Visit note: rescue equipment supplier

The customer equips mountain, water and fire rescue teams from its own catalogue. It wants a folding rescue multicopter drone. One person takes it from the vehicle, opens it, searches by live video and delivers small aid. They expect to sell 100 a year.

What they need:
- **Payload:** 0.8 kg. Their aid units are given: four M3 screws on 80 × 40 mm, a six-way M8 plug, 12 V at up to 10 W, and up to 150 mm tall. A unit must clear the ground when the craft stands.
- **Flight:** 36 minutes of hover without payload. For gusts, full thrust must be at least 1.7 times the take-off weight.
- **Mass:** no more than 7 kg at take-off with payload, which is the limit of the teams' flying permission.
- **Size:** ready to fly, it must stand within a 1.3 m square landing mat, blades included. Folded, it may be 500 mm wide at most. The blades are not counted, because they may overhang the vehicle's shelf.
- **Handling:** opened, locked and folded without tools, in gloves. The battery is changed in the field, also without tools.
- **Heading:** it must stay reliable beside vehicles and steel structures, where compasses go wrong.
- **Landing:** uneven ground, and touchdown at 1.5 m/s with payload, without lasting damage.
- **Weather:** outdoor use in grit and light drizzle.
- **Service:** a team's workshop has hex keys and small spanners. It must reach and remove the electronics without taking the arms off.
- **Radio:** control and video must work with the 2.4 GHz handset the teams already carry.

Processes and suppliers are open.

# The design

**What lifts, and how far it spreads**

1. **Loads.** I budget 5.5 kg ready to fly, of which the battery is 1.78 kg. With payload that is 6.3 kg, or 62 N. The gust reserve then asks for 1.7 × 62 = 105 N. A touchdown at 1.5 m/s brings ½ × 6.3 × 1.5² = 7.1 J into the legs.

2. **Four rotors, not six.** Six would survive a dead motor. But each further arm with its drive adds about 0.45 kg, and 6.3 + 0.9 = 7.2 kg breaks the mass limit. Four 467 mm propellers stand 663 mm apart across and 559 mm along, which leaves 92 mm between front and rear tips. The craft covers 1,130 × 1,026 mm. The price is that losing one rotor brings it down. So crews must not fly it over people, and must set aid down beside them; the manual must say so. On open water there is no such spot; what the water teams need there is still to be asked of the customer.

3. **Drive.** Ideal hover power for 54 N over 0.685 m² of disc is 54^1.5 / √(2 × 1.225 × 0.685) = 306 W. At 57% overall efficiency that is 540 W. If all 135 W per rotor reached the shaft at about 3,700 rpm, it would take 0.35 N·m. The bought direct-drive 5008 motor gives 0.45 N·m continuously and 0.8 at peak. At 30 N each, full thrust is 120 N.

4. **Motors under the arms.** This leaves the pods' tops free for antenna masts. The blades turn about 170 mm above the ground, so tall grass is a hazard. There, the manual must tell crews to tread the stalks flat, and to start and land only on their mat.

**Arms that pass each other**

5. **Leaning fold axes.** With upright axes, the two arms on one side would collide: the pins are 296 mm apart, and each motor is 226 mm from its pin. Arms short enough to clear would put front and rear rotors about 440 mm apart, less than one propeller. So the front axes lean 12° and those arms drop, while the rear axes lean 18° and those arms rise. Folded 113° and 122°, the craft is about 440 mm wide.

6. **A screwed collar, not a latch.** With a latch, 0.1 mm of play across the 30 mm joint face becomes 231 × 0.1 / 30 = 0.77 mm at the motor. A fluted 37 mm collar on an M32 × 1.5 thread draws the faces together instead. At full thrust the joint sees 30 N × 231 mm = 6.9 N·m, which needs 6,900 / 15.1 = 460 N just to resist tipping. By hand, 2.5 N·m gives roughly 500 N with greased threads. That margin is thin. An O-ring resists creep, but no pawl secures the collar. It needs one that gloves can release, and a larger grip for more clamping force that still clears the folded rear propellers' hubs, both to be worked out.

7. **Tubes.** The 22 × 1 mm tubes in 6061 have a section modulus of 331 mm³. At the body, 30 N × 243 mm gives 22 MPa, so stiffness decides. I estimate the arms' own frequencies at 72 to 81 Hz, above the hovering rotors' 62 to 66. That gap is only 9% on an estimate, and a hard climb, at up to 92 Hz, passes through them. So stiffer tubes must lift them clear of 92 Hz, or a run-up must show that the arms bear the shaking.

**A flat body that must not twist**

8. **Closed box.** Two 1.5 mm plates of 7075 lie 29 mm apart, which leaves 3.5 mm of clamp above and below each tube. Plates on spacers alone twist easily. Bonding 1 mm walls between them raises the torsion constant from about 400 to 400,000 mm⁴ on paper; the openings take some of that back.

9. **Legs.** Vertical legs at the brackets would stand 198 mm apart. Splaying them 17.5° gives a 320 mm track for uneven ground. Each is a 12 × 1.5 mm tube in 7075 with a modulus of 116 mm³. Its skid stands 54 mm outside the bracket's mouth, so in bending alone it yields at 500 × 116 / 54 = 1.1 kN. I estimate 340 MPa in a hard landing, or at most about 740 N a leg. Four gussets lead this into both plates.

**Energy, wiring and heading**

10. **Battery on the deck.** The belly is needed for camera and payload. The pack has 24 cells and 389 Wh, and lies under two straps against a stop. A canopy with two hooks and a snap catch covers it. Under the pack, a hatch with six screws closes an 88 × 196 mm opening over the electronics.

11. **Current path.** Four speed controllers limited to 30 A, plus the avionics, make 122 A. The pack's fuse is 125 A and its plug 150 A. At 98% of its rating the fuse may blow in a warm pack, so how long it holds 122 A must be worked out from its curve. Motor branches have no fuses, because a blown one would drop the craft. Only pulling the battery plug isolates everything.

12. **Cables.** Each arm's bundle runs through the hinge's 12 mm bore, where its power wires lie 12.1 mm from the pin. Folding 130° draws roughly 12.1 × 2.27 = 27.5 mm, so slack lies in a bend inside the body. A rubber bush at the pod keeps any pull off the controller.

13. **Heading from two satellite antennas.** A compass, like the one built into the bought receiver, sits close to 122 A and fails near steel. Masts on the rear pods stand 663 mm apart.

**Making a hundred a year**

- Plates, walls, hatch, nose tab and autopilot carrier: laser-cut 7075, anodised. This needs no tooling, and tabs locate the walls. The top plate also gets a milled groove for the canopy's catch.
- Clamps, motor mounts, caps, brackets and leg posts: milled 6061.
- Hinge roots (7075), sockets and collars (6061): turned, then milled. Spacers (6061) are only turned. Root and collar are hard anodised for the thread.
- Tubes: sawn, and drilled except for the skids. Dowel holes set each arm's lean and each pod upright.
- Lids, tray, skid tees, antenna holders, battery stop, catch and hooks: printed ASA.
- Canopy: 1.8 mm ASA, vacuum formed over one tool. Feet: moulded EPDM. Grip pad: laser-cut chloroprene.
- Distribution board: four-layer FR4, varnished against damp.
- Bought: motors, balanced folding propellers, controllers, battery, avionics, camera, antennas, connectors and fasteners.

**Assembly**

1. Fit payload station, board, avionics, leg brackets, posts, spacers and belly tray to the bottom plate.
2. Screw on the clamp seats. Lay in the stubs with their bonded, riveted hinge roots. Add the upper clamps, then plug in and tie the harness.
3. Bond in the walls, screw on the top plate, and connect the main leads through the opening.
4. Pin each arm to its root and screw on its collar. Clamp on the motor mount and close its lid.
5. Bolt in the legs. Check the directions of turning, then fit the propellers.
6. Close the hatch, strap in the battery, plug it in and clip on the canopy.

For service, the belly tray comes off to free the distribution board's screws, and the board tilts out through the hatch opening. The satellite receiver sits behind the opening's edge and slides forward once the radio is out.

**Check against the brief**

- 100 a year: met; only the canopy and the feet need shaped tools.
- 0.8 kg payload and thrust reserve: 120 / 62 = 1.9 on the rated thrust, and still 1.7 at the full 7 kg; to be tested.
- 36 minutes of hover: 540 W × 0.6 h = 324 of 389 Wh; the 540 W is for 5.5 kg, and the new legs and skids add to it; to be tested with them fitted.
- 7 kg: 6.3 kg estimated; to be weighed with the new legs and skids.
- 1.3 m mat: met, 1,130 mm.
- 500 mm folded: met, about 440 mm; the blades stand out beyond it.
- Aid units: met. The posts end 188 mm above ground, 38 mm more than the tallest unit, and 12 V × 2 A less 12 W of avionics leaves 12 W for its 10 W.
- Gloved, tool-free opening, folding and battery change: to be tested.
- Locked arms: missed. No pawl secures the collar, and its roughly 500 N are only 9% above the 460 N that full thrust needs; the redesigned collar's grip is to be tested.
- Heading beside steel: to be tested.
- Landing at 1.5 m/s: on even ground to be tested, with the printed tees watched first. On uneven ground it is missed if one foot takes a leg's whole load: with 98 mm from the foot to the tee, the skid tube would see 740 × 98 / 116 = 625 MPa and stay bent. The leg, 133 mm from the foot, would see 740 × 133 / 116 = 848 MPa, and the printed tee and the bracket carry the same moment. So all four must be stronger, sized for this landing; that adds mass.
- Grit and drizzle: to be tested; the motors and the body's vents are open.
- Electronics reached with the arms on: met. The board, 91 mm wide over its sockets, tilts through the 88 mm opening, and the speed controllers lie under the pods' lids.
- 2.4 GHz handset: band met; the link is to be tested.

**To do next**

The model that follows has neither the new collar nor the stronger legs, brackets, tees and skids yet, and all four steps hold up its release:

1. Redesign the collar and load-test it.
2. Try starts and landings on the mat in tall grass.
3. Size legs, brackets, tees and skids, then drop-test on one foot.
4. Stiffen the arms, or prove them from hover to full thrust.

design.py (build123d, millimetres) builds the pieces and their assembly, and ends with product, the parts list, where each made piece names the folder of its shop programs. Its other words: bodies: what moves as one, the first standing still; joins: how the copies of a body hold; joints: a tree, each at 0 in the pose drawn; stops: copies that meet at the end of a range; cables: drawn only; order: each copy with the way it comes from, and how far; show: about six seconds of the product at work; yearly: how many are made in a year; spec: the ratings, loads, sizes and flows of such a product; drives: what moves each axis; tools: tool points with their payload; balances: it walks, flies, swims or balances. Part 1 of 3:

FILE: design.py
"""Folding rescue quadcopter, spread and ready to fly, with battery and canopy on. The nose points to -y."""

import functools
import math

from build123d import *


# Fasteners: black stainless; those without a nylon lock nut are set with medium threadlocker where they join metal only.
# The screws of the lids, the tray with its units and the battery stop have a dry nylon patch instead and are only seated: no liquid lock touches ASA
M3, M3_CLEAR, M3_CORE, SINK_R = 3, 3.4, 2.5, 3.4
RIVET_D, RIVET_HOLE, RIVET_HEAD = 4, 4.1, (8.4, 1.7)  # the largest head that ISO 15977 allows
DOWEL_D, DOWEL_L, DOWEL_SEAT, INDEX_HOLE = 2.5, 6, 2.48, 2.55  # ISO 2338 dowels clock each arm in the body and each pod on its arm

# Body: a box of two plates and four bonded walls, with the arm clamps and spacers in it
PLATE, WALL, GAP, BELLY = 1.5, 1, 29, 206
FLOOR = BELLY + PLATE
ARM_Z = FLOOR + GAP / 2
ROOF = FLOOR + GAP
DECK = ROOF + PLATE
NOSE_Y, NOSE_X, WAIST_X, WAIST_Y, WAIST_R = 159, 60, 93, 84, 30
TONGUE_X, TONGUE_Y = 17, 166
END_WALL_Y, END_WALL_HALF, SIDE_WALL_X, SIDE_WALL_HALF = 154, 81, 89.5, 78
END_TABS, SIDE_TABS, TAB_L, TAB_PLAY, TAB_LEAD = (-58, -26, 26, 58), (-50, 50), 14, 0.2, 0.8
NOSE_TAB, NOSE_TAB_Z, NOSE_WINDOW, NOSE_SHOULDER = (20, 20), BELLY + 18, (11, 10), (30, 4)
SPACER_D, SPACER_THREAD = 6, 9
END_SPACER, TRAY_SCREW_X, TRAY_SCREW_Y = (31, (137, -144.3)), 61, (-128, -18)  # the heads of the front pair locate the canopy
SPACER_AT = [(sx * END_SPACER[0], y) for sx in (1, -1) for y in END_SPACER[1]]
TRAY_AT = [(sx * TRAY_SCREW_X, y) for sx in (1, -1) for y in TRAY_SCREW_Y]
BAY_SPACER_AT = [(sx * x, y) for sx in (1, -1) for x, y in ((TRAY_SCREW_X, 66), (49, -78))]
BAY, BAY_Y, HATCH, HATCH_Y, HATCH_EAR = (88, 196), 14, (108, 222), 9, 10  # hatch over the electronics
HATCH_WINDOW, HATCH_PITCH = 44, 66
HATCH_AT, DECK_SCREW_AT = BAY_SPACER_AT + TRAY_AT[1::2], SPACER_AT + TRAY_AT[::2]
BUTTON_X, BUTTON_D = 46.5, 8
COAX_HOLE, COAX_D = 10, 1.8  # way out for the leg antennas' cables, which their SMA plugs pass
VENT_AT, VENT = (-36, -24, -12, 0, 12, 24, 36), (14, 4)  # slots in the rear wall
INTAKES = {-46: (56, 44), -112: (90, 24)}  # y and size of the windows over the belly tray

# Arms: u runs along the tube from the corner of the body
CORNER, ARM_ANGLE = (127.5, 147), 33
ARMS = [(1, -1), (1, 1), (-1, 1), (-1, -1)]  # the craft's front left, rear left, rear right, front right
LEAN = {-1: -12, 1: 18}  # the front arms fold downward, the rear ones upward
TUBE_D, TUBE_WALL = 22, 1
CLAMP_W, CLAMP_T, CLAMP_SPLIT, CLAMP_SCREW_V, CLAMP_U = 38, 9, 0.4, 15, (-4.5, -27.5)
STUB_L, ROOT_RIVET_U, ARM_RIVET_U, MOTOR_U = 36, -16, 60, 243
ROOT_BOND, ARM_BOND = 0.4, 0.3  # epoxy gaps on the diameter, wider than the drawn tube's scatter inside and outside
WIRE_D, SIGNAL_D, HARNESS_D, MAIN_D = 3.2, 2, 9, 6.5  # 14 AWG, signal pair, each arm's bundle in its braided sleeve, 8 AWG
GRIP_BORE, GRIP_L, GUIDE_L, BUSH_FLANGE = 8.5, 8, 6, (21.5, 1.5)  # rubber bushes on the bundle in the arm's outer end and the stub's inner end
TIE_X, TIE_Y, TIE, TIE_SLOT = 76, {-1: -82, 1: 56}, (2.5, 1), (3.5, 1.5)  # cable ties on the bundles in the body

# Folding hinge with its lock collar
THREAD_D, THREAD_PITCH, THREAD_L = 32, 1.5, 8  # M32 x 1.5
PILOT_D, SPLIT_U, WIRE_BORE, SOCKET_BORE = 30.2, 12, 12, 16
SPIGOT_D, SPIGOT_L, SPIGOT_BORE = TUBE_D - 2 * TUBE_WALL - ROOT_BOND, 25, 17.5
PIN_U, PIN_V, PIN_D, PIN_L, PIN_SPOT, PIN_LEAD = 17, 10.5, 4, 16, 6, 0.3  # the pin is driven flush with its spot face
BUSH_D, BUSH_SEAT, TIGHT = 5.5, 5.53, 0.04  # the hard coat closes the reamed seat to the bush's housing size
TONGUE_R, TONGUE_W, TONGUE_LEAD, FORK_PLAY, FORK_U, FORK_LEAD = 4, 8, 0.3, 0.2, 24.5, 0.8
FOLD, NOTCH_R = 130, 3.2
KNUCKLE_R = 5.5  # the fork's round, which swings clear of the root's face between the two stops
RING_U, RING_W, RING_ROOT, RING_CORD = 37.9, 2, 25.5, 1.5  # O-ring 25.5 x 1.5, which the collar's lip squeezes for as long as the thread is engaged
SHOULDER_U, STEP_D, STEP_U, SLEEVE_D, SLEEVE_U, TUBE_U = 28.5, 27.8, 40.5, 24.4, 70, 30
SLEEVE_TIP, TAPER_L = 22.9, 3  # the tapers that lead the collar onto the sleeve and the step
COLLAR_D, COLLAR_U, COLLAR_BORE, COLLAR_LIP, COLLAR_NOSE = 37, (1.5, 39.5), 30.4, 28, 3.5
COLLAR_THREAD_U, UNDERCUT_W, UNDERCUT_D = 9, 3.15, 32.4
FLUTES, FLUTE_R, FLUTE_DEPTH, FLUTE_U = 20, 4, 0.8, 6.5
COLLAR_TRAVEL = 42

# Motor pod: x runs along the arm from the motor's axis
POD_X, POD_NOSE, POD_W, POD_H, POD_BULGE = (-25, 27), 2.5, 30, 16, 22
POD_WALL, POD_FLOOR, CUTTER_R = 1.8, 3, 2.1
EAR_X, EAR_Y, EAR_R, EAR_DEPTH, EAR_T = 16, 20.5, 4, 8, 3
BAND_X, BAND_L, BAND_W, BAND_H, BAND_WAIST, BAND_SCREW_Y = (-54.5, -30.5), 11, 38, 14, 18, 13.7
CAP_BEVEL, CAP_BEVEL_ANGLE, LID_BEVEL, LEDGE = 2.5, 30, 3.5, 2
CAP_SPLIT, SHANK_ROOM = 0.8, 6  # the cap's bolts run through the mount, and their ends stand out below it
TOWER_TOP, TOWER_H = (26, 27), 36
TOWER_ROOF, SMA_D, SMA_PITCH, SMA_HOLE, SMA_L, SMA_NUT = 4, 6.35, 0.706, 6.6, 11, (8, 1.6)  # SMA, 1/4-36
MAST_D, MAST_L = 18, 51
LEAD_X, LEAD_PITCH, LEAD_D, LEAD_SLOT = 23.5, 3.5, 2.2, (15, 6.5)  # the motor's leads rise into the pod's nose, through a slot that their plug passes
ESC, ESC_EAR_Y, ESC_EAR, THERMAL_GAP = (38, 22, 7), 15.5, (7, 2.5), 0.8  # the speed controller's two screws squeeze a 1 mm pad
TUBE_L = MOTOR_U + POD_X[0] - TUBE_U

# Motor, 5008 outrunner: four M3 on a 25 mm circle, propeller seat two M3 at 12 mm with a 4 mm pilot
MOTOR_D, MOTOR_H, MOTOR_BASE_D, MOTOR_PCD, SEAT_PCD, SEAT_PILOT = 56, 27, 32, 25, 12, 4
STATOR_D, STATOR_Z, SLOTS, POLES, SHAFT_D = 50, (-10, -18), 24, 28, 6
MOTOR_RPM, MOTOR_RATED, MOTOR_PEAK, FULL_THRUST = 5500, 0.45, 0.8, 30
SHAFT_HOLE = 10  # room for the shaft's retainer

# Folding propeller, 467 mm, bought as a balanced unit: each blade's root lies between the hub's two rigid cheeks, on thin friction washers
PIVOT_X, HUB_R, HUB_W, HUB_T, HUB_BLOCK, HUB_PLATE_T = 16, 9, 22, 4, 14, 2
ROOT_R, ROOT_T, NECK_L, WASHER_T, WASHER_D, PIVOT_D = 8, 5, 13, 0.5, 15, 5
PIVOT_PLAY, PIVOT_BORE = 0.04, 3.1
HUB_GAP = ROOT_T + 2 * WASHER_T
BLADE_SWING = 95
# x from the pivot, leading edge y and z, trailing edge y, pitch angle, thickness
BLADE = [(32, 13, 2.5, -25, 20, 3.6), (70, 15, 2.5, -22, 16, 3), (120, 14, 2, -16.5, 12, 2.4),
         (170, 10.5, 1.3, -12, 9, 1.8), (200, 5.5, 0.6, -10, 7.5, 1.3), (217.5, -3, -0.6, -10, 7, 0.8)]
NOSE_LAND, TAIL_LAND, CAMBER = 0.3, 0.3, 0.045
PHASE = (-14, 85, 30, 118)

# Legs and skids
TRACK, SKID_L, SKID_Z, SPLAY, LEG_D, LEG_WALL = 320, 290, 13, 17.5, 12, 1.5
LEG_X = TRACK / 2 - (BELLY - SKID_Z) * math.tan(math.radians(SPLAY))
LEG_REACH = (BELLY - SKID_Z) / math.cos(math.radians(SPLAY))
POST_X, BRACKET_SCREW_X, POST_Y = 84.5, 72, 12.5
POST_T, POST_FOOT, POST_TOE, POST_HEEL = 7, 6, 4, 5  # the posts are gussets that lead the legs' moment into both plates
BRACKET_X, BRACKET_W, BRACKET_FLOOR = (-31, 9), 34, -5.5
BOSS, BOSS_R, BOSS_END, LEG_TOP, LEG_BOLT_Z = 16, 5, -24, -4, -15
LEG_BORE, LEG_SLIT, LEG_SLIT_Z = 12.05, 1, -6
TEE_D, TEE_L, TEE_H, TEE_FLOOR, HOLDER_D, PRINT_PLAY = 17, 70, 48, 7.5, 16, 0.2
LEG_L = LEG_REACH + LEG_TOP - TEE_FLOOR
FOOT_L, FOOT_W, FOOT_R, FOOT_END, FOOT_GRIP, FOOT_WAIST = 34, 21, 9.5, 4, 0.6, (8, 16)
AERIAL_L, AERIAL_W, AERIAL_T, AERIAL_X, AERIAL_TOP = 106, 24, 5, 10.5, -30
TAPE = 1

# Belly tray and camera
TRAY_W, TRAY_H, TRAY_FLOOR, TRAY_RIM, TRAY_WALL, TRAY_POST = 134, 14.4, 2.4, 8, 2, 12
TRAY_SEAM_Z, TRAY_SEAM = 4, 0.5
TRAY_Y = sum(TRAY_SCREW_Y) / 2
TRAY_L = TRAY_SCREW_Y[1] - TRAY_SCREW_Y[0] + TRAY_POST
CAMERA_D, CAMERA_H, CAMERA_PCD = 50, 24, 36
COMPUTER, COMPUTER_Y, COMPUTER_HOLES = (100, 34, 8), -40, 80  # from the tray's middle
BELLY_HOLE, BELLY_HOLE_AT = (36, 12), (-16, -87)
CABLE_HOLE = 12

# Payload station behind the tray: four M3 posts whose ends stand below it, and a socket beside them
PAYLOAD_Y, PAYLOAD_HOLES, PAYLOAD_POST, PAYLOAD_SOCKET_AT, PAYLOAD_SOCKET_L = 20, (80, 40), 18, (-53, 20), 12

# Battery deck
BATTERY, BATTERY_R, BATTERY_Y, PAD_T = (88, 224, 45), 11, 8, 1  # 24 cells of size 21700: four wide, three long and two high
BATTERY_Z = WALL + PAD_T
STOP_Y, STOP_W, STOP_H, STOP_D, STOP_SCREW_X, STOP_FOOT = BATTERY_Y - BATTERY[1] / 2, (94, 76), 20, 12, 29, (104, 2)
STRAP_Y, STRAP_X, STRAP_W, STRAP_T, STRAP_SLOT, BUCKLE = (-38, 38), 58, 20, 1, (22, 3), (10, 24, 3.5)
INLET_AT, INLET, INLET_SCREW = (64, -100), (15, 30), 19  # panel socket with 8 mm contacts
DATA_AT = (-INLET_AT[0], INLET_AT[1])

# Electronics between the plates
BOARD, BOARD_CORNER, BOARD_Y, BOARD_T, BOARD_POST, BOARD_HOLES = (84, 72), 3, -46, 1.6, 4, (37, 31)
BOARD_Z = FLOOR + BOARD_POST
OUTLET_X, OUTLET_Y, OUTLET_PITCH, SOLDER_HOLE = 30, (-16, 16), 7.2, 2.7  # XT60: where its pins stand
OUTLET, OUTLET_BACK, OUTLET_NOSE, OUTLET_PLUG = (9.3, 15.6, 8.4), 1.9, (8, 13.4, 6.2), 20
TERMINAL_AT, LUG_TURN = ((23, -29.5), (7, -29.5)), (-45, -60)  # minus, plus
TERMINAL, TERMINAL_PINS, TERMINAL_PITCH, PRESS_PIN, PRESS_HOLE = (9, 9, 7), 4, 2.54, 1.15, 1.5
M5, M5_CLEAR, LUG_T, LUG_L, LUG_BARREL, SPRING_WASHER = 5, 5.3, 1.2, 19, (7.5, 12), 0.5
FEED_AT, FEED_H = {"5V A": (-8, 30), "5V B": (8, 30), "radio": (-24, 30), "video": (-24, -29), "payload": (-12.5, -29)}, 4.2  # latching sockets on the board
PILOT, PILOT_Y, PILOT_HOLES = (44, 56, 14), 26, 30.5
# 54 g on four hollow balls of 0.5 N/mm swing at 31 Hz, half the rotors' hovering speed
DAMPER, DAMPER_D, DAMPER_WALL, DAMPER_HOLE, DAMPER_HOLES = 8, 10, 0.7, 5, (55, 44)
CARRIER_Z = FLOOR + DAMPER
RADIO, RADIO_Y, RADIO_HOLES = (78, 30, 15), 92, (66, 0)
GNSS, GNSS_Y, GNSS_HOLES = (52, 28, 13), 124, (40, 0)

# Canopy: for each y, its heights over the deck in the middle and at these distances from it
CANOPY_X = (45, 58, 72, 90, 114)
CANOPY = [
    (-153, (9, 9, 9, 8, 7, 5)),
    (-144, (21, 20, 19, 17, 13, 8)),
    (-134, (36, 33, 27, 20, 15, 10)),
    (-124, (47, 44, 34, 23, 16, 11)),
    (-110, (51, 48, 39, 26, 17, 12)),
    (-88, (53, 50, 42, 28, 18, 12)),
    (-40, (54, 51, 43, 29, 20, 13)),
    (20, (55, 53, 45, 31, 22, 14)),
    (70, (57, 55, 46, 33, 24, 16)),
    (110, (59, 57, 47, 33, 23, 15)),
    (126, (54, 51, 41, 29, 20, 13)),
    (140, (37, 35, 30, 23, 16, 11)),
    (153, (16, 16, 15, 13, 10, 7)),
]
RIDGE = [(-105, 11, -1.5), (-75, 14, 0.4), (-35, 19, 1.7), (10, 24, 2.5), (55, 27, 2.3), (90, 28, 1.2), (118, 28, -1.5)]  # y, half width, rise
CANOPY_RIM = [(90, -150), (110, -109), (75, -64), (75, 78), (110, 116), (90, 148)]
CANOPY_WALL, CANOPY_DRAFT, CANOPY_CORNER, CANOPY_EDGE = 1.8, 8, 6, 4
SCOOP_R, SCOOP_Y, SCOOP_TILT = 26, -143, 22
CLIP_W, SLIT_W, SLIT_H = 18, 2.4, 25
SLIT_X = (CLIP_W + SLIT_W) / 2
TAB_LIFT, TAIL_LIFT = 1.2, 3  # the tab's foot and the rim behind the hooks stand clear of the deck
CATCH_W, CATCH_H, CATCH_PLAY, BARB, BARB_RAKE, BARB_GROOVE, GROOVE_FLANK = 12, 10, 0.2, 1.3, 15, 0.4, 60
HOOK_X, HOOK_Y, HOOK_W, HOOK_REACH, HOOK_PLAY, HOOK_SLOPE = 52, 141, 14, 5.5, 0.35, 20
UNDER_DECK = -PLATE - 0.25

LOW = (Align.CENTER, Align.CENTER, Align.MIN)
HIGH = (Align.CENTER, Align.CENTER, Align.MAX)


def arm_frame(arm):
    """At the corner of the body, with x along the tube and z up."""
    sx, sy = arm
    return Pos(sx * CORNER[0], sy * CORNER[1], ARM_Z) * Rot(0, 0, sy * (ARM_ANGLE if sx > 0 else 180 - ARM_ANGLE))


def hinge_frame(arm):
    """Rolled about the tube, so that the arm folds toward y about z."""
    sx, sy = arm
    return arm_frame(arm) * Rot(LEAN[sy] if sx * sy < 0 else 180 - LEAN[sy], 0, 0)


def pod_frame(arm):
    return arm_frame(arm) * Pos(MOTOR_U, 0, 0)


def rotor_frame(arm):
    """On the motor's propeller seat."""
    return Pos(pod_frame(arm).position) * Pos(0, 0, -POD_H - MOTOR_H) * Rot(0, 0, PHASE[ARMS.index(arm)])


def leg_frame(side):
    """Where the leg meets the bottom plate, with z up the leg and x outward."""
    return Rot(0, 0, 0 if side > 0 else 180) * Pos(LEG_X, 0, BELLY) * Rot(0, -SPLAY, 0)


def plan(frame, x, y):
    place = (frame * Pos(x, y, 0)).position
    return place.X, place.Y


def mirrored(half):
    """A whole outline from its right half."""
    return [*half, *((-x, y) for x, y in reversed(half))]


def corners(sketch, hollow):
    """The inside (hollow) or outside corners of a flat outline."""
    face, found = sketch.face(), []
    ends = [(edge @ t, (edge % t) * way) for edge in face.outer_wire().edges() for t, way in ((0, 1), (1, -1))]
    for vertex in face.outer_wire().vertices():
        ways = [way for end, way in ends if (end - Vector(vertex)).length < 1e-4]
        between = ways[0] + ways[1]
        if between.length > 0.05 and face.is_inside(Vector(vertex) + between.normalized() * 0.05) != hollow:
            found.append(vertex)
    return found


def index_frames(u, end):
    """Along the two index holes through a tube; the one stands upright in a left arm, the other in a right."""
    return [Pos(u, 0, 0) * Rot(s * LEAN[end], 0, 0) for s in (1, -1)]


CLAMP_FRAMES = [arm_frame(arm) * Pos(u, 0, 0) for arm in ARMS for u in CLAMP_U]
CLAMP_SCREW_AT = [plan(frame, 0, s * CLAMP_SCREW_V) for frame in CLAMP_FRAMES for s in (1, -1)]
POST_AT = [(sx * POST_X, sy * POST_Y) for sx in (1, -1) for sy in (1, -1)]
BRACKET_AT = [(sx * BRACKET_SCREW_X, sy * POST_Y) for sx in (1, -1) for sy in (1, -1)]
BOARD_AT = [(sx * BOARD_HOLES[0], BOARD_Y + sy * BOARD_HOLES[1]) for sx in (1, -1) for sy in (1, -1)]
DAMPER_AT, PILOT_AT, PAYLOAD_AT = ([(sx * holes[0] / 2, y + sy * holes[1] / 2) for sx in (1, -1) for sy in (1, -1)]
                                   for holes, y in ((DAMPER_HOLES, PILOT_Y), ((PILOT_HOLES, PILOT_HOLES), PILOT_Y), (PAYLOAD_HOLES, PAYLOAD_Y)))
TIE_AT = [(sx * TIE_X, TIE_Y[sy]) for sx, sy in ARMS]
BOX_AT = [(s * holes[0] / 2, y) for holes, y in ((RADIO_HOLES, RADIO_Y), (GNSS_HOLES, GNSS_Y)) for s in (1, -1)]
STOP_AT = [(s * STOP_SCREW_X, STOP_Y - STOP_D / 2) for s in (1, -1)]
INLET_SCREW_AT = [(x, y + s * INLET_SCREW) for x, y in (INLET_AT, DATA_AT) for s in (1, -1)]
EAR_AT = [(sx * EAR_X, sy * EAR_Y) for sx in (1, -1) for sy in (1, -1)]
BAND_AT = [(x, s * BAND_SCREW_Y) for x in BAND_X for s in (1, -1)]
MOTOR_AT = [(MOTOR_PCD / 2 * math.cos(a), MOTOR_PCD / 2 * math.sin(a)) for a in map(math.radians, range(45, 360, 90))]
LEAD_Y, ESC_AT = (-LEAD_PITCH, 0, LEAD_PITCH), [(0, ESC_EAR_Y), (0, -ESC_EAR_Y)]
BARB_Y = SCOOP_Y - CATCH_PLAY - BARB
PIVOT_AT, SEAT_AT = [(PIVOT_X, 0), (-PIVOT_X, 0)], [(0, SEAT_PCD / 2), (0, -SEAT_PCD / 2)]
CAMERA_AT = [(s * CAMERA_PCD / 2, 0) for s in (1, -1)]
COMPUTER_AT = [(s * COMPUTER_HOLES / 2, COMPUTER_Y) for s in (1, -1)]


# ---------------------------------------------------------------- body

def plate_outline(tongue):
    """The dog-bone outline of both plates, with the slots for the walls' tabs."""
    nose, tip = (plan(arm_frame((1, 1)), 0, s * CLAMP_W / 2) for s in (1, -1))
    rear = [(WAIST_X, WAIST_Y), tip, nose, (NOSE_X, NOSE_Y)]
    slot = WALL + TAB_PLAY
    with BuildSketch() as outline:
        Polygon(*mirrored([*((x, -y) for x, y in reversed(rear)), *rear]), align=None)
        fillet([v for v in outline.vertices() if abs(abs(v.X) - WAIST_X) < 0.01], WAIST_R)
        fillet([v for v in outline.vertices() if abs(abs(v.Y) - NOSE_Y) < 0.01], WAIST_R)
        if tongue:
            with Locations((0, -NOSE_Y)):
                RectangleRounded(2 * TONGUE_X, 2 * (TONGUE_Y - NOSE_Y), 4)
            fillet(corners(outline, True), 2.5)
        fillet(corners(outline, False), 2)
        with Locations(*[(x, s * END_WALL_Y) for x in END_TABS for s in (1, -1)]):
            SlotOverall(TAB_L + slot, slot, mode=Mode.SUBTRACT)
        with Locations(*[(s * SIDE_WALL_X, y) for y in SIDE_TABS for s in (1, -1)]):
            SlotOverall(TAB_L + slot, slot, rotation=90, mode=Mode.SUBTRACT)
    return outline.sketch


def make_top_plate():
    slot_l, hook_l = 6.2, 11
    with BuildPart() as plate:
        extrude(plate_outline(tongue=True), PLATE)
        with BuildSketch():
            with Locations(*CLAMP_SCREW_AT, *SPACER_AT, *TRAY_AT, *BAY_SPACER_AT, *POST_AT, *STOP_AT, *INLET_SCREW_AT):
                Circle(M3_CLEAR / 2)
            with Locations(*[(s * STRAP_X, y) for y in STRAP_Y for s in (1, -1)]):
                SlotOverall(STRAP_SLOT[0] + 1, STRAP_SLOT[1], rotation=90)
            with Locations(INLET_AT, DATA_AT):
                RectangleRounded(INLET[0] + 0.4, INLET[1] + 0.4, 1.2)
            # Slots for the canopy's catch and hooks
            with Locations((0, SCOOP_Y - CATCH_PLAY + slot_l / 2)):
                RectangleRounded(CATCH_W + 3, slot_l, 1.2)
            with Locations(*[(s * HOOK_X, HOOK_Y + HOOK_PLAY - hook_l / 2) for s in (1, -1)]):
                RectangleRounded(HOOK_W + 3, hook_l, 1.2)
            with Locations((0, BAY_Y)):
                RectangleRounded(*BAY, 8)
        extrude(amount=PLATE, mode=Mode.SUBTRACT)
        # A groove in the underside takes the tip of the raked barb
        with BuildSketch(), Locations((0, BARB_Y)):
            SlotCenterToCenter(CATCH_W + 2, 2 * BARB_GROOVE * math.tan(math.radians(GROOVE_FLANK)))
        extrude(amount=BARB_GROOVE - 0.03, taper=GROOVE_FLANK, mode=Mode.SUBTRACT)
    return plate.part


def battery_windows():
    with BuildSketch() as windows:
        with GridLocations(0, HATCH_PITCH, 1, 3):
            RectangleRounded(HATCH_WINDOW, HATCH_WINDOW, 8)
    return windows.sketch


def make_hatch():
    """Carries the battery; six screws take it off, and the boards come out with the arms left in place."""
    with BuildPart() as hatch:
        with BuildSketch() as outline:
            with Locations((0, HATCH_Y)):
                RectangleRounded(*HATCH, 6)
            with Locations(*[(0, y) for x, y in HATCH_AT if x == TRAY_SCREW_X]):
                SlotCenterToCenter(2 * TRAY_SCREW_X, HATCH_EAR)
            fillet(corners(outline, True), 2.5)
            with Locations(*HATCH_AT):
                Circle(M3_CLEAR / 2, mode=Mode.SUBTRACT)
        extrude(amount=WALL)
        extrude(Pos(0, BATTERY_Y) * battery_windows(), WALL, mode=Mode.SUBTRACT)
    return hatch.part


def make_bottom_plate():
    with BuildPart() as plate:
        extrude(plate_outline(tongue=False), PLATE)
        with BuildSketch():
            with Locations(*CLAMP_SCREW_AT, *SPACER_AT, *TRAY_AT, *BAY_SPACER_AT, *POST_AT, *BRACKET_AT, *BOARD_AT, *PAYLOAD_AT, *BOX_AT):
                Circle(M3_CLEAR / 2)
            with Locations(*DAMPER_AT):
                Circle(DAMPER_HOLE / 2)
            with Locations(PAYLOAD_SOCKET_AT):
                Circle((BUTTON_D + 0.2) / 2)
            with Locations(*TIE_AT), GridLocations(2 * WIRE_D + TIE_SLOT[1], 0, 2, 1):
                RectangleRounded(*TIE_SLOT, 0.4, rotation=90)
            with Locations(BELLY_HOLE_AT):
                SlotOverall(*BELLY_HOLE)
            for y, size in INTAKES.items():
                with Locations((0, y)):
                    RectangleRounded(*size, 8)
        extrude(amount=PLATE, mode=Mode.SUBTRACT)
    return plate.part


def wall_outline(half, tabs):
    """Its tabs lead it into both plates, and a fillet of epoxy bonds it along both edges."""
    with BuildSketch() as outline:
        Rectangle(2 * half, GAP)
        with Locations(*[(x, 0) for x in tabs]):
            Rectangle(TAB_L, GAP + 2 * PLATE)
        chamfer([v for v in outline.vertices() if abs(v.Y) > GAP / 2 + TAB_LEAD], TAB_LEAD)
    return outline.sketch


def make_front_wall():
    with BuildPart() as wall:
        extrude(wall_outline(END_WALL_HALF, END_TABS), WALL)
        with BuildSketch():
            with Locations((BUTTON_X, 0)):
                Circle((BUTTON_D + 0.2) / 2)
            with Locations((0, NOSE_TAB_Z - ARM_Z)):
                Rectangle(NOSE_TAB[0] + TAB_PLAY, PLATE + TAB_PLAY)
        extrude(amount=WALL, mode=Mode.SUBTRACT)
    return wall.part


def make_rear_wall():
    with BuildPart() as wall:
        extrude(wall_outline(END_WALL_HALF, END_TABS), WALL)
        with BuildSketch():
            with Locations(*[(x, 0) for x in VENT_AT]):
                SlotOverall(*VENT, rotation=90)
        extrude(amount=WALL, mode=Mode.SUBTRACT)
    return wall.part


def make_side_wall():
    with BuildPart() as wall:
        extrude(wall_outline(SIDE_WALL_HALF, SIDE_TABS), WALL)
        with Locations((0, 0, WALL)):
            Hole(COAX_HOLE / 2)
    return wall.part


def make_nose_tab():
    """A flat eye that stands out of the front wall; its shoulders are bonded behind the wall, at y = 0."""
    with BuildPart() as tab:
        with BuildSketch() as outline:
            Rectangle(NOSE_TAB[0], NOSE_TAB[1] + WALL, align=(Align.CENTER, Align.MAX))
            Rectangle(*NOSE_SHOULDER, align=(Align.CENTER, Align.MIN))
            fillet([v for v in outline.vertices() if abs(v.Y) > WALL], 2)
            with Locations((0, -WALL - NOSE_TAB[1] / 2)):
                RectangleRounded(*NOSE_WINDOW, 1.5, mode=Mode.SUBTRACT)
        extrude(amount=PLATE)
    return tab.part


def make_autopilot_carrier():
    with BuildPart() as carrier:
        with BuildSketch():
            RectangleRounded(DAMPER_HOLES[0] + DAMPER_D, DAMPER_HOLES[1] + DAMPER_D, DAMPER_D / 2)
            RectangleRounded(PILOT_HOLES - 8, PILOT_HOLES - 8, 4, mode=Mode.SUBTRACT)
            with GridLocations(*DAMPER_HOLES, 2, 2):
                Circle(DAMPER_HOLE / 2, mode=Mode.SUBTRACT)
            with GridLocations(PILOT_HOLES, PILOT_HOLES, 2, 2):
                Circle(M3_CLEAR / 2, mode=Mode.SUBTRACT)
        extrude(amount=PLATE)
    return carrier.part


def make_spacer():
    with BuildPart() as spacer:
        Cylinder(SPACER_D / 2, GAP, align=LOW)
        chamfer(spacer.edges().filter_by(GeomType.CIRCLE), 0.3)
        with Locations((0, 0, GAP), Rot(180, 0, 0)):
            Hole(M3 / 2, SPACER_THREAD)
            Hole(M3_CORE / 2, SPACER_THREAD + 2)
    return spacer.part


def make_leg_post():
    """A gusset from plate to plate; the long screw runs down x = 0, and the bracket's inner screw through its foot."""
    inner = BRACKET_SCREW_X - POST_X
    with BuildPart() as post:
        with BuildSketch(Plane.XZ) as outline:
            Polygon((inner - POST_TOE, 0), (POST_T / 2, 0), (POST_T / 2, GAP), (-POST_T / 2, GAP), (inner + POST_HEEL, POST_FOOT), (inner - POST_TOE, POST_FOOT), align=None)
            fillet([v for v in outline.vertices() if abs(v.X - inner - POST_HEEL) < 0.01], CUTTER_R)
        extrude(amount=POST_T / 2, both=True)
        with Locations((0, 0, GAP), (inner, 0, POST_FOOT)):
            Hole(M3_CLEAR / 2)
    return post.part


def clamp_half():
    """Its back lies against a plate, at z = GAP / 2."""
    with BuildPart() as half:
        with Locations((0, 0, CLAMP_SPLIT)):
            Box(CLAMP_T, CLAMP_W, GAP / 2 - CLAMP_SPLIT, align=LOW)
        Cylinder(TUBE_D / 2, CLAMP_T, rotation=(0, 90, 0), mode=Mode.SUBTRACT)
        chamfer(half.edges().filter_by(Axis.X).filter_by(lambda e: abs(e.center().Y) < TUBE_D / 2 + 0.1 and e.center().Z < 1), 0.5)
    return half.part


def make_tube_clamp():
    """The upper half; two bolts through the top plate draw it onto the stub."""
    with BuildPart() as clamp:
        add(clamp_half())
        with Locations((0, CLAMP_SCREW_V, GAP / 2), (0, -CLAMP_SCREW_V, GAP / 2)):
            Hole(M3_CLEAR / 2)
    return clamp.part


def make_clamp_seat():
    """The lower half, tapped right through and screwed to the bottom plate; the inner one of each pair carries the stub's dowel."""
    with BuildPart() as seat:
        add(clamp_half())
        with Locations((0, CLAMP_SCREW_V, GAP / 2), (0, -CLAMP_SCREW_V, GAP / 2)):
            Hole(M3 / 2)
        with Locations((0, 0, GAP / 2)):
            Hole(DOWEL_SEAT / 2)
    return seat.part


# ---------------------------------------------------------------- arms

def indexed_tube(start, length, rivet_u, index_u, end):
    with BuildPart() as tube:
        with BuildSketch(Plane.YZ.offset(start)):
            Circle(TUBE_D / 2)
            Circle(TUBE_D / 2 - TUBE_WALL, mode=Mode.SUBTRACT)
        extrude(amount=length)
        with Locations((rivet_u, 0, 0)):
            Cylinder(RIVET_HOLE / 2, 2 * TUBE_D, rotation=(90, 0, 0), mode=Mode.SUBTRACT)
        with Locations(*index_frames(index_u, end)):
            Cylinder(INDEX_HOLE / 2, 2 * TUBE_D, mode=Mode.SUBTRACT)  # under the clamp
    return tube.part


def make_stub(end=-1):
    return indexed_tube(-STUB_L, STUB_L, ROOT_RIVET_U, CLAMP_U[1], end)


def make_rear_stub():
    return make_stub(end=1)


def make_arm_tube(end=-1):
    return indexed_tube(TUBE_U, TUBE_L, ARM_RIVET_U, MOTOR_U + BAND_X[0], end)


def make_rear_arm_tube():
    return make_arm_tube(end=1)


def make_hinge_root():
    """Bonded and riveted in the stub; carries the collar's thread and the tongue that the arm swings on. Thread and pilot are hard anodised and greased."""
    with BuildPart() as root:
        with BuildSketch():
            Polygon((-SPIGOT_L, SPIGOT_BORE / 2), (2, SPIGOT_BORE / 2), (2 + SPIGOT_BORE - WIRE_BORE, WIRE_BORE / 2),
                    (SPLIT_U - 0.4, WIRE_BORE / 2), (SPLIT_U, WIRE_BORE / 2 + 0.4),
                    (SPLIT_U, PILOT_D / 2), (THREAD_L, PILOT_D / 2), (THREAD_L - 0.9, THREAD_D / 2), (1, THREAD_D / 2), (0, THREAD_D / 2 - 1),
                    (0, SPIGOT_D / 2), (0.5 - SPIGOT_L, SPIGOT_D / 2), (-SPIGOT_L, SPIGOT_D / 2 - 0.5), align=None)
        revolve(axis=Axis.X)
        with BuildPart() as knuckle:
            with Locations((PIN_U, PIN_V, 0)):
                Cylinder(TONGUE_R, TONGUE_W)
            chamfer(knuckle.edges().filter_by(GeomType.CIRCLE), TONGUE_LEAD)
        with Locations((PIN_U, PIN_V, 0)):
            Box(PIN_U - SPLIT_U, 2 * TONGUE_R, TONGUE_W, align=(Align.MAX, Align.CENTER, Align.CENTER))
        with Locations((PIN_U, PIN_V, TONGUE_W / 2)):
            CounterSinkHole(BUSH_SEAT / 2, BUSH_SEAT / 2 + TONGUE_LEAD, TONGUE_W, counter_sink_angle=90)
        with Locations((ROOT_RIVET_U, 0, 0)):
            Cylinder(RIVET_HOLE / 2, 2 * TUBE_D, rotation=(90, 0, 0), mode=Mode.SUBTRACT)
    return root.part


def fork_relief():
    """What the fork gives up to swing: a round that clears the root's face, then the flat that meets the root's face as the folded stop."""
    pin, reach = Vector(PIN_U, PIN_V), PIN_U - SPLIT_U
    normal = Vector(1, 0).rotate(Axis.Z, 180 - FOLD)
    along = normal.rotate(Axis.Z, -90)
    run_out = (KNUCKLE_R - reach) * math.tan(math.radians(FOLD / 2))
    start = pin - Vector(reach, run_out)
    crest, foot = (pin + normal * reach + along * length for length in (run_out, PILOT_D / 2 - PIN_V))
    leave = foot + (normal + along) * NOTCH_R
    with BuildSketch() as relief:
        with BuildLine():
            RadiusArc(start, crest, KNUCKLE_R)
            Line(crest, foot)
            RadiusArc(foot, leave, -NOTCH_R)
            Polyline(leave, leave + normal * 12, (SPLIT_U - 8, (leave + normal * 12).Y), (SPLIT_U - 8, start.Y), start)
        make_face()
    return relief.sketch


def make_hinge_socket():
    """Bonded and riveted on the arm tube; the collar bears on its cone and draws its face against the root's."""
    bore, half = (TUBE_D + ARM_BOND) / 2, (TONGUE_W + FORK_PLAY) / 2
    with BuildPart() as socket:
        with BuildSketch():
            Polygon((SPLIT_U, SOCKET_BORE / 2 + 1), (SPLIT_U + 1, SOCKET_BORE / 2), (TUBE_U, SOCKET_BORE / 2), (TUBE_U, bore),
                    (SLEEVE_U - 0.15, bore), (SLEEVE_U, bore + 0.15), (SLEEVE_U, SLEEVE_TIP / 2), (SLEEVE_U - TAPER_L, SLEEVE_D / 2),
                    (STEP_U + TAPER_L, SLEEVE_D / 2), (STEP_U, STEP_D / 2), (SHOULDER_U + (PILOT_D - STEP_D) / 2, STEP_D / 2),
                    (SHOULDER_U, PILOT_D / 2), (SPLIT_U, PILOT_D / 2), align=None)
            with Locations((RING_U, RING_ROOT / 2)):
                Rectangle(RING_W, 3, align=(Align.CENTER, Align.MIN), mode=Mode.SUBTRACT)
        revolve(axis=Axis.X)
        with BuildSketch(Plane.XZ):
            Polygon((SPLIT_U, -half - FORK_LEAD), (SPLIT_U + FORK_LEAD, -half), (FORK_U, -half), (FORK_U, half), (SPLIT_U + FORK_LEAD, half), (SPLIT_U, half + FORK_LEAD), align=None)
        extrude(amount=-PILOT_D, mode=Mode.SUBTRACT)
        extrude(fork_relief(), PILOT_D, both=True, mode=Mode.SUBTRACT)
        with Locations((PIN_U, PIN_V, PIN_L / 2)):
            Cylinder(PIN_SPOT / 2, PILOT_D, align=LOW, mode=Mode.SUBTRACT)
            CounterSinkHole(PIN_D / 2, PIN_D / 2 + PIN_LEAD, PILOT_D, counter_sink_angle=90)
        with Locations((ARM_RIVET_U, 0, 0)):
            Cylinder(RIVET_HOLE / 2, 2 * TUBE_D, rotation=(90, 0, 0), mode=Mode.SUBTRACT)
    return socket.part


def make_lock_collar():
    """Hard anodised, with a greased thread; its long lip passes over the rivets' heads and rides on the O-ring."""
    mouth, nose = COLLAR_U
    with BuildPart() as collar:
        with BuildSketch():
            Polygon((mouth, THREAD_D / 2 + 0.3), (mouth + 0.3, THREAD_D / 2), (COLLAR_THREAD_U, THREAD_D / 2), (COLLAR_THREAD_U, UNDERCUT_D / 2),
                    (COLLAR_THREAD_U + UNDERCUT_W, UNDERCUT_D / 2), (COLLAR_THREAD_U + UNDERCUT_W, COLLAR_BORE / 2),
                    (SHOULDER_U - (COLLAR_BORE - PILOT_D) / 2, COLLAR_BORE / 2), (SHOULDER_U + (PILOT_D - COLLAR_LIP) / 2, COLLAR_LIP / 2),
                    (nose - 0.3, COLLAR_LIP / 2), (nose, COLLAR_LIP / 2 + 0.3), (nose, COLLAR_D / 2 - COLLAR_NOSE),
                    (nose - COLLAR_NOSE, COLLAR_D / 2), (mouth + 0.5, COLLAR_D / 2), (mouth, COLLAR_D / 2 - 0.5), align=None)
        revolve(axis=Axis.X)
        with BuildSketch(Plane.YZ.offset(FLUTE_U)):
            with PolarLocations(COLLAR_D / 2 + FLUTE_R - FLUTE_DEPTH, FLUTES):
                Circle(FLUTE_R)
        extrude(amount=nose, mode=Mode.SUBTRACT)
    return collar.part


# ---------------------------------------------------------------- motor pods

def pod_outline(box=True, bands=False, ears=False, inset=0.0):
    """The pod seen from above: its box with the bulge over the motor, the tube clamp's two bands, the lid's ears."""
    with BuildSketch() as outline:
        if box:
            with Locations((POD_X[0] + inset, 0)):
                Rectangle(POD_X[1] + POD_NOSE - POD_X[0] - 2 * inset, POD_W - 2 * inset, align=(Align.MIN, Align.CENTER))
            Circle(POD_BULGE - inset)
        if bands:
            with Locations(*[(x, 0) for x in BAND_X]):
                Rectangle(BAND_L, BAND_W)
            with Locations((sum(BAND_X) / 2, 0)):
                Rectangle(BAND_X[1] - BAND_X[0], BAND_WAIST)
        if ears:
            with Locations((EAR_X, 0), (-EAR_X, 0)):
                SlotCenterToCenter(2 * EAR_Y, 2 * EAR_R, rotation=90)
    with BuildPart() as slab:
        extrude(outline.sketch, -1)
        for sharp, radius in ((corners(outline, True), CUTTER_R), (corners(outline, False), 3.2 if inset else 0.8)):
            fillet([e for e in slab.edges().filter_by(Axis.Z) if any((e.center() - Vector(v)).length < 0.51 for v in sharp)], radius)
    return slab.faces().sort_by(Axis.Z)[-1]


def make_motor_mount():
    """Lower half of the pod: the tube's saddle, the motor's seat and the speed controller's heat sink."""
    # Pocket, saddle and holes
    with BuildPart() as mount:
        extrude(pod_outline(bands=True, ears=True), EAR_DEPTH, dir=(0, 0, -1))
        extrude(pod_outline(bands=True), BAND_H, dir=(0, 0, -1))
        extrude(pod_outline(), POD_H, dir=(0, 0, -1))
        extrude(pod_outline(inset=POD_WALL), POD_H - POD_FLOOR, dir=(0, 0, -1), mode=Mode.SUBTRACT)
        with BuildSketch(Plane.YZ.offset(-POD_BULGE)):
            Circle(TUBE_D / 2)
        extrude(amount=-50, mode=Mode.SUBTRACT)
        with Locations(*BAND_AT, *EAR_AT):
            Hole(M3 / 2)
        with Locations(*BAND_AT):
            Hole(M3_CLEAR / 2, SHANK_ROOM)
        with Locations((BAND_X[0], 0)):
            Hole(DOWEL_SEAT / 2)
        with BuildSketch(Plane.XY.offset(-POD_H)), Locations((LEAD_X, 0)):
            SlotOverall(*LEAD_SLOT, rotation=90)
        extrude(amount=POD_FLOOR, mode=Mode.SUBTRACT)
        with Locations(Pos(0, 0, POD_FLOOR - POD_H)):
            Hole(SHAFT_HOLE / 2, POD_FLOOR)
            with Locations(*MOTOR_AT):
                CounterSinkHole(M3_CLEAR / 2, SINK_R, POD_FLOOR, counter_sink_angle=90)
            with Locations(*ESC_AT):
                Hole(M3 / 2, POD_FLOOR)
    return mount.part


def make_clamp_cap():
    with BuildPart() as cap:
        extrude(Pos(0, 0, CAP_SPLIT) * pod_outline(box=False, bands=True), BAND_H - CAP_SPLIT, dir=(0, 0, 1))
        with BuildSketch(Plane.YZ):
            drop = CAP_BEVEL / math.tan(math.radians(CAP_BEVEL_ANGLE))
            for s in (1, -1):
                Polygon(*[(s * (BAND_W / 2 - CAP_BEVEL), BAND_H), (s * BAND_W / 2, BAND_H - drop), (s * BAND_W / 2, BAND_H)][::s], align=None)
        extrude(amount=2 * BAND_X[0], mode=Mode.SUBTRACT)
        Cylinder(TUBE_D / 2, 150, rotation=(0, 90, 0), mode=Mode.SUBTRACT)
        with Locations(*BAND_AT):
            Hole(M3_CLEAR / 2)
    return cap.part


def lid_body(wall, tower):
    """The lid's outside, or with a wall the room in it."""
    middle, length, width = sum(POD_X) / 2, POD_X[1] - POD_X[0] - 2 * wall - 0.4, POD_W - 2 * wall
    with BuildPart() as body:
        with Locations((middle, 0, 0)):
            Box(length, width, POD_H - 3 if tower else POD_H - wall, align=LOW)
        if tower:
            with BuildSketch(Plane.XY.offset(POD_H - 3)), Locations((middle, 0)):
                Rectangle(length, width)
            with BuildSketch(Plane.XY.offset(TOWER_H - TOWER_ROOF if wall else TOWER_H)):
                Rectangle(TOWER_TOP[0] - 2 * wall, TOWER_TOP[1] - 2 * wall)
            loft()
        else:
            chamfer(body.edges().group_by(Axis.Z)[-1].sort_by(Axis.X)[0], LID_BEVEL - wall / 2)
        if not wall:
            fillet([e for e in body.edges() if e.center().Z > 1 and not (tower and abs(e.center().Z - POD_H + 3) < 0.1)], 1.5)
        with BuildSketch(Plane.XZ):
            with BuildLine():
                Polyline((0, POD_H - 3 - wall), (0, 0), (POD_BULGE - wall, 0), (POD_BULGE - wall, EAR_T + 1 - wall))
                RadiusArc((POD_BULGE - wall, EAR_T + 1 - wall), (POD_W / 2 - 1 - wall, POD_H - 3 - wall), 16)
                Line((POD_W / 2 - 1 - wall, POD_H - 3 - wall), (0, POD_H - 3 - wall))
            make_face()
        revolve(axis=Axis.Z)
    return body.part


def lid(tower):
    with BuildPart() as shell:
        extrude(pod_outline(ears=True), EAR_T, dir=(0, 0, 1))
        with BuildSketch(Plane.XZ), Locations((POD_X[1] + POD_NOSE, EAR_T)):
            Polygon((0, 0), (-LEDGE, 0), (0, -LEDGE), align=None)
        extrude(amount=POD_W, both=True, mode=Mode.SUBTRACT)
        add(lid_body(0, tower))
        add(lid_body(POD_WALL, tower), mode=Mode.SUBTRACT)
        with Locations((POD_X[0], 0, 0)):
            Cylinder(TUBE_D / 2 + PRINT_PLAY, 6, rotation=(0, 90, 0), mode=Mode.SUBTRACT)  # way for the wires and their bush
        with Locations(*EAR_AT):
            Hole(M3_CLEAR / 2)
        if tower:
            Hole(SMA_HOLE / 2)  # SMA bulkhead jack
    return shell.part


def make_pod_lid():
    return lid(tower=False)


def make_mast_lid():
    return lid(tower=True)


# ---------------------------------------------------------------- bought: propellers

def hub_outline():
    with BuildSketch() as outline:
        with BuildLine():
            Polyline((PIVOT_X, HUB_R), (HUB_BLOCK / 2, HUB_W / 2), (-HUB_BLOCK / 2, HUB_W / 2), (-PIVOT_X, HUB_R))
            ThreePointArc((-PIVOT_X, HUB_R), (-PIVOT_X - HUB_R, 0), (-PIVOT_X, -HUB_R))
            mirror(about=Plane.XZ, objects=Polyline((PIVOT_X, HUB_R), (HUB_BLOCK / 2, HUB_W / 2), (-HUB_BLOCK / 2, HUB_W / 2), (-PIVOT_X, HUB_R), mode=Mode.PRIVATE))
            ThreePointArc((PIVOT_X, HUB_R), (PIVOT_X + HUB_R, 0), (PIVOT_X, -HUB_R))
        make_face()
    return outline.sketch


def make_propeller_hub():
    """Sits on the bell's pilot; the block in its middle spaces the lower plate and stops the folded blades."""
    with BuildPart() as hub:
        extrude(hub_outline(), HUB_T, dir=(0, 0, -1))
        Box(HUB_BLOCK, HUB_W, HUB_T + HUB_GAP, align=HIGH)
        Hole(SEAT_PILOT / 2)
        with Locations(*SEAT_AT):
            Hole(M3_CLEAR / 2)
        with Locations(*PIVOT_AT):
            Hole(M3 / 2)
    return hub.part


def make_hub_plate():
    with BuildPart() as plate:
        extrude(hub_outline(), HUB_PLATE_T, dir=(0, 0, -1))
        with Locations(*SEAT_AT, *PIVOT_AT):
            Hole(M3_CLEAR / 2)
    return plate.part


def make_pivot_bush():
    with BuildPart() as bush:
        Cylinder((PIVOT_D - PIVOT_PLAY) / 2, HUB_GAP)
        chamfer(bush.edges().filter_by(GeomType.CIRCLE), 0.2)
        Hole(PIVOT_BORE / 2)
    return bush.part

def aerofoil(row):
    """Points of a blade's section from nose to tail: on its camber line, and half the thickness there."""
    x, lead, height, trail, pitch, thick = row
    chord, points = lead - trail, []
    for t in (0, 0.04, 0.12, 0.3, 0.5, 0.75, 1):
        swell = 2.6 * math.sqrt(t) * (1 - t)
        land = NOSE_LAND + (TAIL_LAND - NOSE_LAND) * t
        z = height - chord * t * math.tan(math.radians(pitch)) + 4 * CAMBER * chord * t * (1 - t)
        points.append((Vector(x, lead - chord * t, z), (land + (thick - NOSE_LAND) * swell) / 2))
    return points


def neck_section():
    return [(Vector(NECK_L, ROOT_R * (1 - 2 * t), 0), ROOT_T / 2) for t in (0, 0.04, 0.12, 0.3, 0.5, 0.75, 1)]


def blade_curve(points):
    return Edge.make_spline(points, parameters=[0, 0.08, 0.17, 0.33, 0.52, 0.76, 1])


def blade_section(points):
    back, face = ([middle + Vector(0, 0, s * half) for middle, half in points] for s in (1, -1))
    return Face(Wire([blade_curve(back), Edge.make_line(back[-1], face[-1]), blade_curve(face), Edge.make_line(face[0], back[0])]))


@functools.cache
def make_blade_ccw():
    with BuildPart() as blade:
        with BuildSketch():
            Circle(ROOT_R)
            Rectangle(NECK_L, 2 * ROOT_R, align=(Align.MIN, Align.CENTER))
            Circle(PIVOT_D / 2, mode=Mode.SUBTRACT)
        extrude(amount=ROOT_T / 2, both=True)
        loft([blade_section(neck_section()), blade_section(aerofoil(BLADE[0]))])
        loft([blade_section(aerofoil(row)) for row in BLADE])
    return blade.part


def make_blade_cw():
    with BuildPart() as blade:
        mirror(make_blade_ccw(), about=Plane.XZ)
    return blade.part


# ---------------------------------------------------------------- legs

def bracket_outline():
    inner, outer = BRACKET_X
    with BuildSketch() as outline:
        Polygon((inner, -BRACKET_W / 2), (-outer, -BRACKET_W / 2), (outer, -outer), (outer, outer), (-outer, BRACKET_W / 2), (inner, BRACKET_W / 2), align=None)
        fillet(outline.vertices(), 4)
    return outline.sketch


def make_leg_bracket():
    """A wedge under the bottom plate with the leg's slit socket, which the cross bolt draws shut; z runs up the leg."""
    with BuildPart() as bracket:
        extrude(Pos(0, 0, BRACKET_FLOOR) * bracket_outline(), 20, dir=(0, 0, 1))
        with BuildSketch(Plane.XY.offset(BRACKET_FLOOR)):
            RectangleRounded(BOSS, BOSS, BOSS_R)
        extrude(amount=BOSS_END - BRACKET_FLOOR)
        seat = Plane(Rot(0, SPLAY, 0))
        split(bisect_by=seat, keep=Keep.BOTTOM)
        with Locations(Pos(0, 0, BOSS_END) * Rot(180, 0, 0)):
            CounterSinkHole(LEG_BORE / 2, LEG_BORE / 2 + 0.5, LEG_TOP - BOSS_END, counter_sink_angle=90)
        with Locations((0, 0, LEG_SLIT_Z)):
            Box(BOSS, LEG_SLIT, LEG_SLIT_Z - BOSS_END, align=HIGH, mode=Mode.SUBTRACT)
        with Locations((0, 0, LEG_BOLT_Z)):
            Cylinder(M3_CLEAR / 2, 2 * BOSS, rotation=(90, 0, 0), mode=Mode.SUBTRACT)
        with Locations(seat), Locations(*[(x - LEG_X, s * POST_Y) for x in (POST_X, BRACKET_SCREW_X) for s in (1, -1)]):
            Hole(M3 / 2)
    return bracket.part


def make_leg_tube():
    with BuildPart() as tube:
        with BuildSketch(Plane.XY.offset(LEG_TOP)):
            Circle(LEG_D / 2)
            Circle(LEG_D / 2 - LEG_WALL, mode=Mode.SUBTRACT)
        extrude(amount=-LEG_L)
        with Locations((0, 0, LEG_BOLT_Z)):
            Cylinder(M3_CLEAR / 2, 2 * LEG_D, rotation=(90, 0, 0), mode=Mode.SUBTRACT)
    return tube.part


def make_skid_tube():
    with BuildPart() as tube:
        with BuildSketch(Plane.XZ):
            Circle(LEG_D / 2)
            Circle(LEG_D / 2 - LEG_WALL, mode=Mode.SUBTRACT)
        extrude(amount=SKID_L / 2 - FOOT_END, both=True)
    return tube.part


def make_skid_tee():
    bore = (LEG_D + PRINT_PLAY) / 2
    with BuildPart() as tee:
        Cylinder(TEE_D / 2, TEE_L, rotation=(90, 0, 0))
        with BuildSketch():
            Ellipse(TEE_D / 2 - 0.4, 24)
        with BuildSketch(Plane.XY.offset(TEE_H - 10)):
            Ellipse(TEE_D / 2 - 0.4, TEE_D / 2 - 0.3)
        loft()
        Cylinder(TEE_D / 2 - 0.1, TEE_H, align=LOW)
        Cylinder(bore, TEE_L, rotation=(90, 0, 0), mode=Mode.SUBTRACT)
        with Locations((0, 0, TEE_H)):
            CounterSinkHole(bore, bore + 0.5, TEE_H - TEE_FLOOR, counter_sink_angle=90)
    return tee.part


def make_foot():
    """Pushed onto the skid's end; z runs from its outer end along the tube, and its sole faces -y."""
    with BuildPart() as foot:
        with BuildSketch():
            with BuildLine():
                Polyline((-FOOT_R, 0), (-FOOT_W / 2, -SKID_Z), (FOOT_W / 2, -SKID_Z), (FOOT_R, 0))
                ThreePointArc((FOOT_R, 0), (0, FOOT_R), (-FOOT_R, 0))
            make_face()
            fillet([v for v in vertices() if v.Y < -1], 1.5)
        extrude(amount=FOOT_L)
        with BuildSketch(Plane.XZ):
            Polygon((0, 0), (14.5, 0), *((17.5, z) for z in FOOT_WAIST), (7.5, FOOT_L), (0, FOOT_L), align=None)
        revolve(axis=Axis.Z, mode=Mode.INTERSECT)
        with Locations((0, 0, FOOT_L)):
            Hole((LEG_D - FOOT_GRIP) / 2, FOOT_L - FOOT_END)
    return foot.part


def make_antenna_holder():
    """The thicker upper part of the leg: a sleeve with the flat that the blade antenna is taped to."""
    with BuildPart() as holder:
        with BuildSketch(Plane.XY.offset(AERIAL_TOP - AERIAL_L)):
            Circle(HOLDER_D / 2)
        extrude(amount=BOSS_END - AERIAL_TOP + AERIAL_L)
        with BuildSketch(Plane.XY.offset(AERIAL_TOP)), Locations((AERIAL_X - 2, 0)):
            RectangleRounded(4, AERIAL_W, 1.5)
        extrude(amount=-AERIAL_L)
        Cylinder((LEG_D + PRINT_PLAY) / 2, LEG_REACH, align=HIGH, mode=Mode.SUBTRACT)
    return holder.part


# ---------------------------------------------------------------- belly and deck

def make_belly_tray():
    """Open to the front and rear above its rim, so that air passes over the video computer."""
    posts = [(x, y - TRAY_Y) for x, y in TRAY_AT]
    with BuildPart() as tray:
        with BuildSketch():
            RectangleRounded(TRAY_W, TRAY_L, 4)
        extrude(amount=TRAY_H)
        chamfer(tray.edges().group_by(Axis.Z)[0], 0.5)
        with Locations((0, 0, TRAY_SEAM_Z)):
            Box(TRAY_W, TRAY_L, 2 * TRAY_SEAM, mode=Mode.SUBTRACT)
        with BuildSketch(Plane.XY.offset(TRAY_SEAM_Z)):
            RectangleRounded(TRAY_W - 2 * TRAY_SEAM, TRAY_L - 2 * TRAY_SEAM, 4 - TRAY_SEAM)
        extrude(amount=TRAY_SEAM, both=True, taper=-40)  # the seam round its rim
        with BuildSketch(Plane.XY.offset(TRAY_FLOOR)):
            Rectangle(TRAY_W - 2 * TRAY_WALL, TRAY_L - 2 * TRAY_WALL)
            with Locations(*posts):
                RectangleRounded(TRAY_POST, TRAY_POST, 3, mode=Mode.SUBTRACT)
            Rectangle(TRAY_W - 2 * TRAY_WALL - 1, TRAY_L - 2 * TRAY_WALL - 1, mode=Mode.INTERSECT)
        extrude(amount=TRAY_H, mode=Mode.SUBTRACT)
        with Locations((0, 0, TRAY_RIM)):
            Box(TRAY_W - 2 * TRAY_POST - 4, TRAY_L, TRAY_H, align=LOW, mode=Mode.SUBTRACT)
        with Locations(*posts, *CAMERA_AT, *COMPUTER_AT):
            Hole(M3_CLEAR / 2)
        Hole(CABLE_HOLE / 2)
    return tray.part


def make_battery_stop():
    """A ribbed buttress; the pack's nose bears on its flat back at y = 0."""
    foot, top = STOP_W
    with BuildPart() as stop:
        with BuildSketch(Plane.XZ):
            Polygon((-foot / 2, 0), (foot / 2, 0), (top / 2, STOP_H), (-top / 2, STOP_H), align=None)
            Rectangle(*STOP_FOOT, align=(Align.CENTER, Align.MIN))
        extrude(amount=STOP_D)
        with BuildSketch(Plane.XZ.offset(STOP_D)):
            with Locations((0, 6)), GridLocations(25, 0, 3, 1):
                Rectangle(23, 9)
            with Locations((0, STOP_H - 4.5)):
                Trapezoid(top, 5, 66)
        extrude(amount=-1.5, mode=Mode.SUBTRACT)
        with Locations(*[Pos(x, y - STOP_Y, 0) * Rot(180, 0, 0) for x, y in STOP_AT]):
            Hole(2, 6)  # heat-set inserts
    return stop.part


def make_grip_pad():
    with BuildPart() as pad:
        with BuildSketch():
            RectangleRounded(BATTERY[0] - 2 * BATTERY_R, BATTERY[1] - 12, 6)
        extrude(amount=PAD_T)
        extrude(battery_windows(), PAD_T, mode=Mode.SUBTRACT)
    return pad.part


def make_distribution_board():
    with BuildPart() as board:
        with BuildSketch():
            RectangleRounded(*BOARD, BOARD_CORNER)
            with GridLocations(2 * BOARD_HOLES[0], 2 * BOARD_HOLES[1], 2, 2):
                Circle(1.6, mode=Mode.SUBTRACT)
            with Locations(*TERMINAL_AT), GridLocations(TERMINAL_PITCH, TERMINAL_PITCH, TERMINAL_PINS, TERMINAL_PINS):
                Circle(PRESS_HOLE / 2, mode=Mode.SUBTRACT)
            with Locations(*[(0, y) for y in OUTLET_Y]), GridLocations(2 * OUTLET_X, OUTLET_PITCH, 2, 2):
                Circle(SOLDER_HOLE / 2, mode=Mode.SUBTRACT)
        extrude(amount=BOARD_T)
    return board.part


# ---------------------------------------------------------------- canopy

def flowing(ys, values, y):
    """A value between the rows, on a curve that passes through them and never overshoots."""
    rates = [(b - a) / (q - p) for a, b, p, q in zip(values, values[1:], ys, ys[1:])]
    slopes = [rates[0], *(2 * p * q / (p + q) if p * q > 0 else 0 for p, q in zip(rates, rates[1:])), rates[-1]]
    if not ys[0] <= y < ys[-1]:
        end = 0 if y < ys[0] else -1
        return values[end] + slopes[end] * (y - ys[end])
    k = sum(v <= y for v in ys) - 1
    h = ys[k + 1] - ys[k]
    t = (y - ys[k]) / h
    return ((1 + 2 * t) * (1 - t) ** 2 * values[k] + t * (1 - t) ** 2 * h * slopes[k]
            + t * t * (3 - 2 * t) * values[k + 1] + t * t * (t - 1) * h * slopes[k + 1])


def canopy_row(y):
    """Half a section, from the crown over the shoulder to the wing."""
    ys = [row[0] for row in CANOPY]
    crown, *flank = (flowing(ys, column, y) for column in zip(*(row[1] for row in CANOPY)))
    return [*((x, crown - (crown - flank[0]) * (x / CANOPY_X[0]) ** 3.5) for x in (0, 18, 33)), *zip(CANOPY_X, flank)]


def closed_section(points, steps, base):
    feet = [Vector(p.X, p.Y, base) for p in (points[-1], points[0])]
    return Face(Wire([Edge.make_spline(points, parameters=steps), Edge.make_line(points[-1], feet[0]), Edge.make_line(*feet), Edge.make_line(feet[1], points[0])]))


def canopy_section(y, wall):
    row, before, after = (canopy_row(y + step) for step in (0, -0.5, 0.5))
    half = []
    for k, (x, z) in enumerate(row):
        (x0, z0), (x1, z1) = row[max(k - 1, 0)], row[min(k + 1, len(row) - 1)]
        half.append(Vector(x, y, z - wall * math.hypot(1, (z1 - z0) / (x1 - x0), after[k][1] - before[k][1])))
    points = [*(Vector(-p.X, y, p.Z) for p in half[:0:-1]), *half]
    return closed_section(points, [p.X - points[0].X for p in points], -40)


def ridge_section(y, half, rise):
    """The raised back, whose flanks run out as two creases."""
    top = canopy_row(y)[0][1] + rise
    outline = [(half + 6, top - 4.5), (half, top - 0.4), (-half, top - 0.4), (-half - 6, top - 4.5)]
    right_foot, right, left, left_foot = (Vector(x, y, z) for x, z in outline)
    return Face(Wire([Edge.make_line(right_foot, right), Edge.make_spline([right, (0, y, top), left], parameters=[0, 1, 2]),
                      Edge.make_line(left, left_foot), Edge.make_line(left_foot, right_foot)]))


def canopy_rim(wall, z):
    inset = wall + z * math.tan(math.radians(CANOPY_DRAFT))
    with BuildSketch(Plane.XY.offset(z)) as rim:
        Polygon(*mirrored(CANOPY_RIM), align=None)
        if inset:
            offset(amount=-inset, kind=Kind.INTERSECTION)
        fillet([v for v in rim.vertices() if abs(v.Y) < WAIST_Y], CANOPY_CORNER + wall)
        fillet([v for v in rim.vertices() if abs(v.Y) > WAIST_Y + CANOPY_CORNER], CANOPY_CORNER - wall)
    return rim.sketch


def scoop_frame():
    """On the back of the finger scoop where it meets the deck, with z up the clip."""
    return Pos(0, SCOOP_Y, 0) * Rot(-SCOOP_TILT, 0, 0)


def canopy_body(wall, base):
    """The canopy's outside, or with a wall the room in it, down to the height of base."""
    high, pitch = 66, 8
    with BuildPart() as body:
        loft([canopy_section(y, wall) for y in range(CANOPY[0][0] - 3 * pitch, CANOPY[-1][0] + 3 * pitch, pitch)])
        loft([canopy_rim(wall, z) for z in (base, high)], mode=Mode.INTERSECT)
        fillet(max(body.faces(), key=lambda face: face.center().Z).edges(), CANOPY_EDGE - wall)
        loft([ridge_section(y, half - wall / 4, rise - wall) for y, half, rise in RIDGE])
        with Locations(scoop_frame() * Pos(0, -SCOOP_R, 0)):
            Cylinder(SCOOP_R + wall, 160, mode=Mode.SUBTRACT)
    return body.part
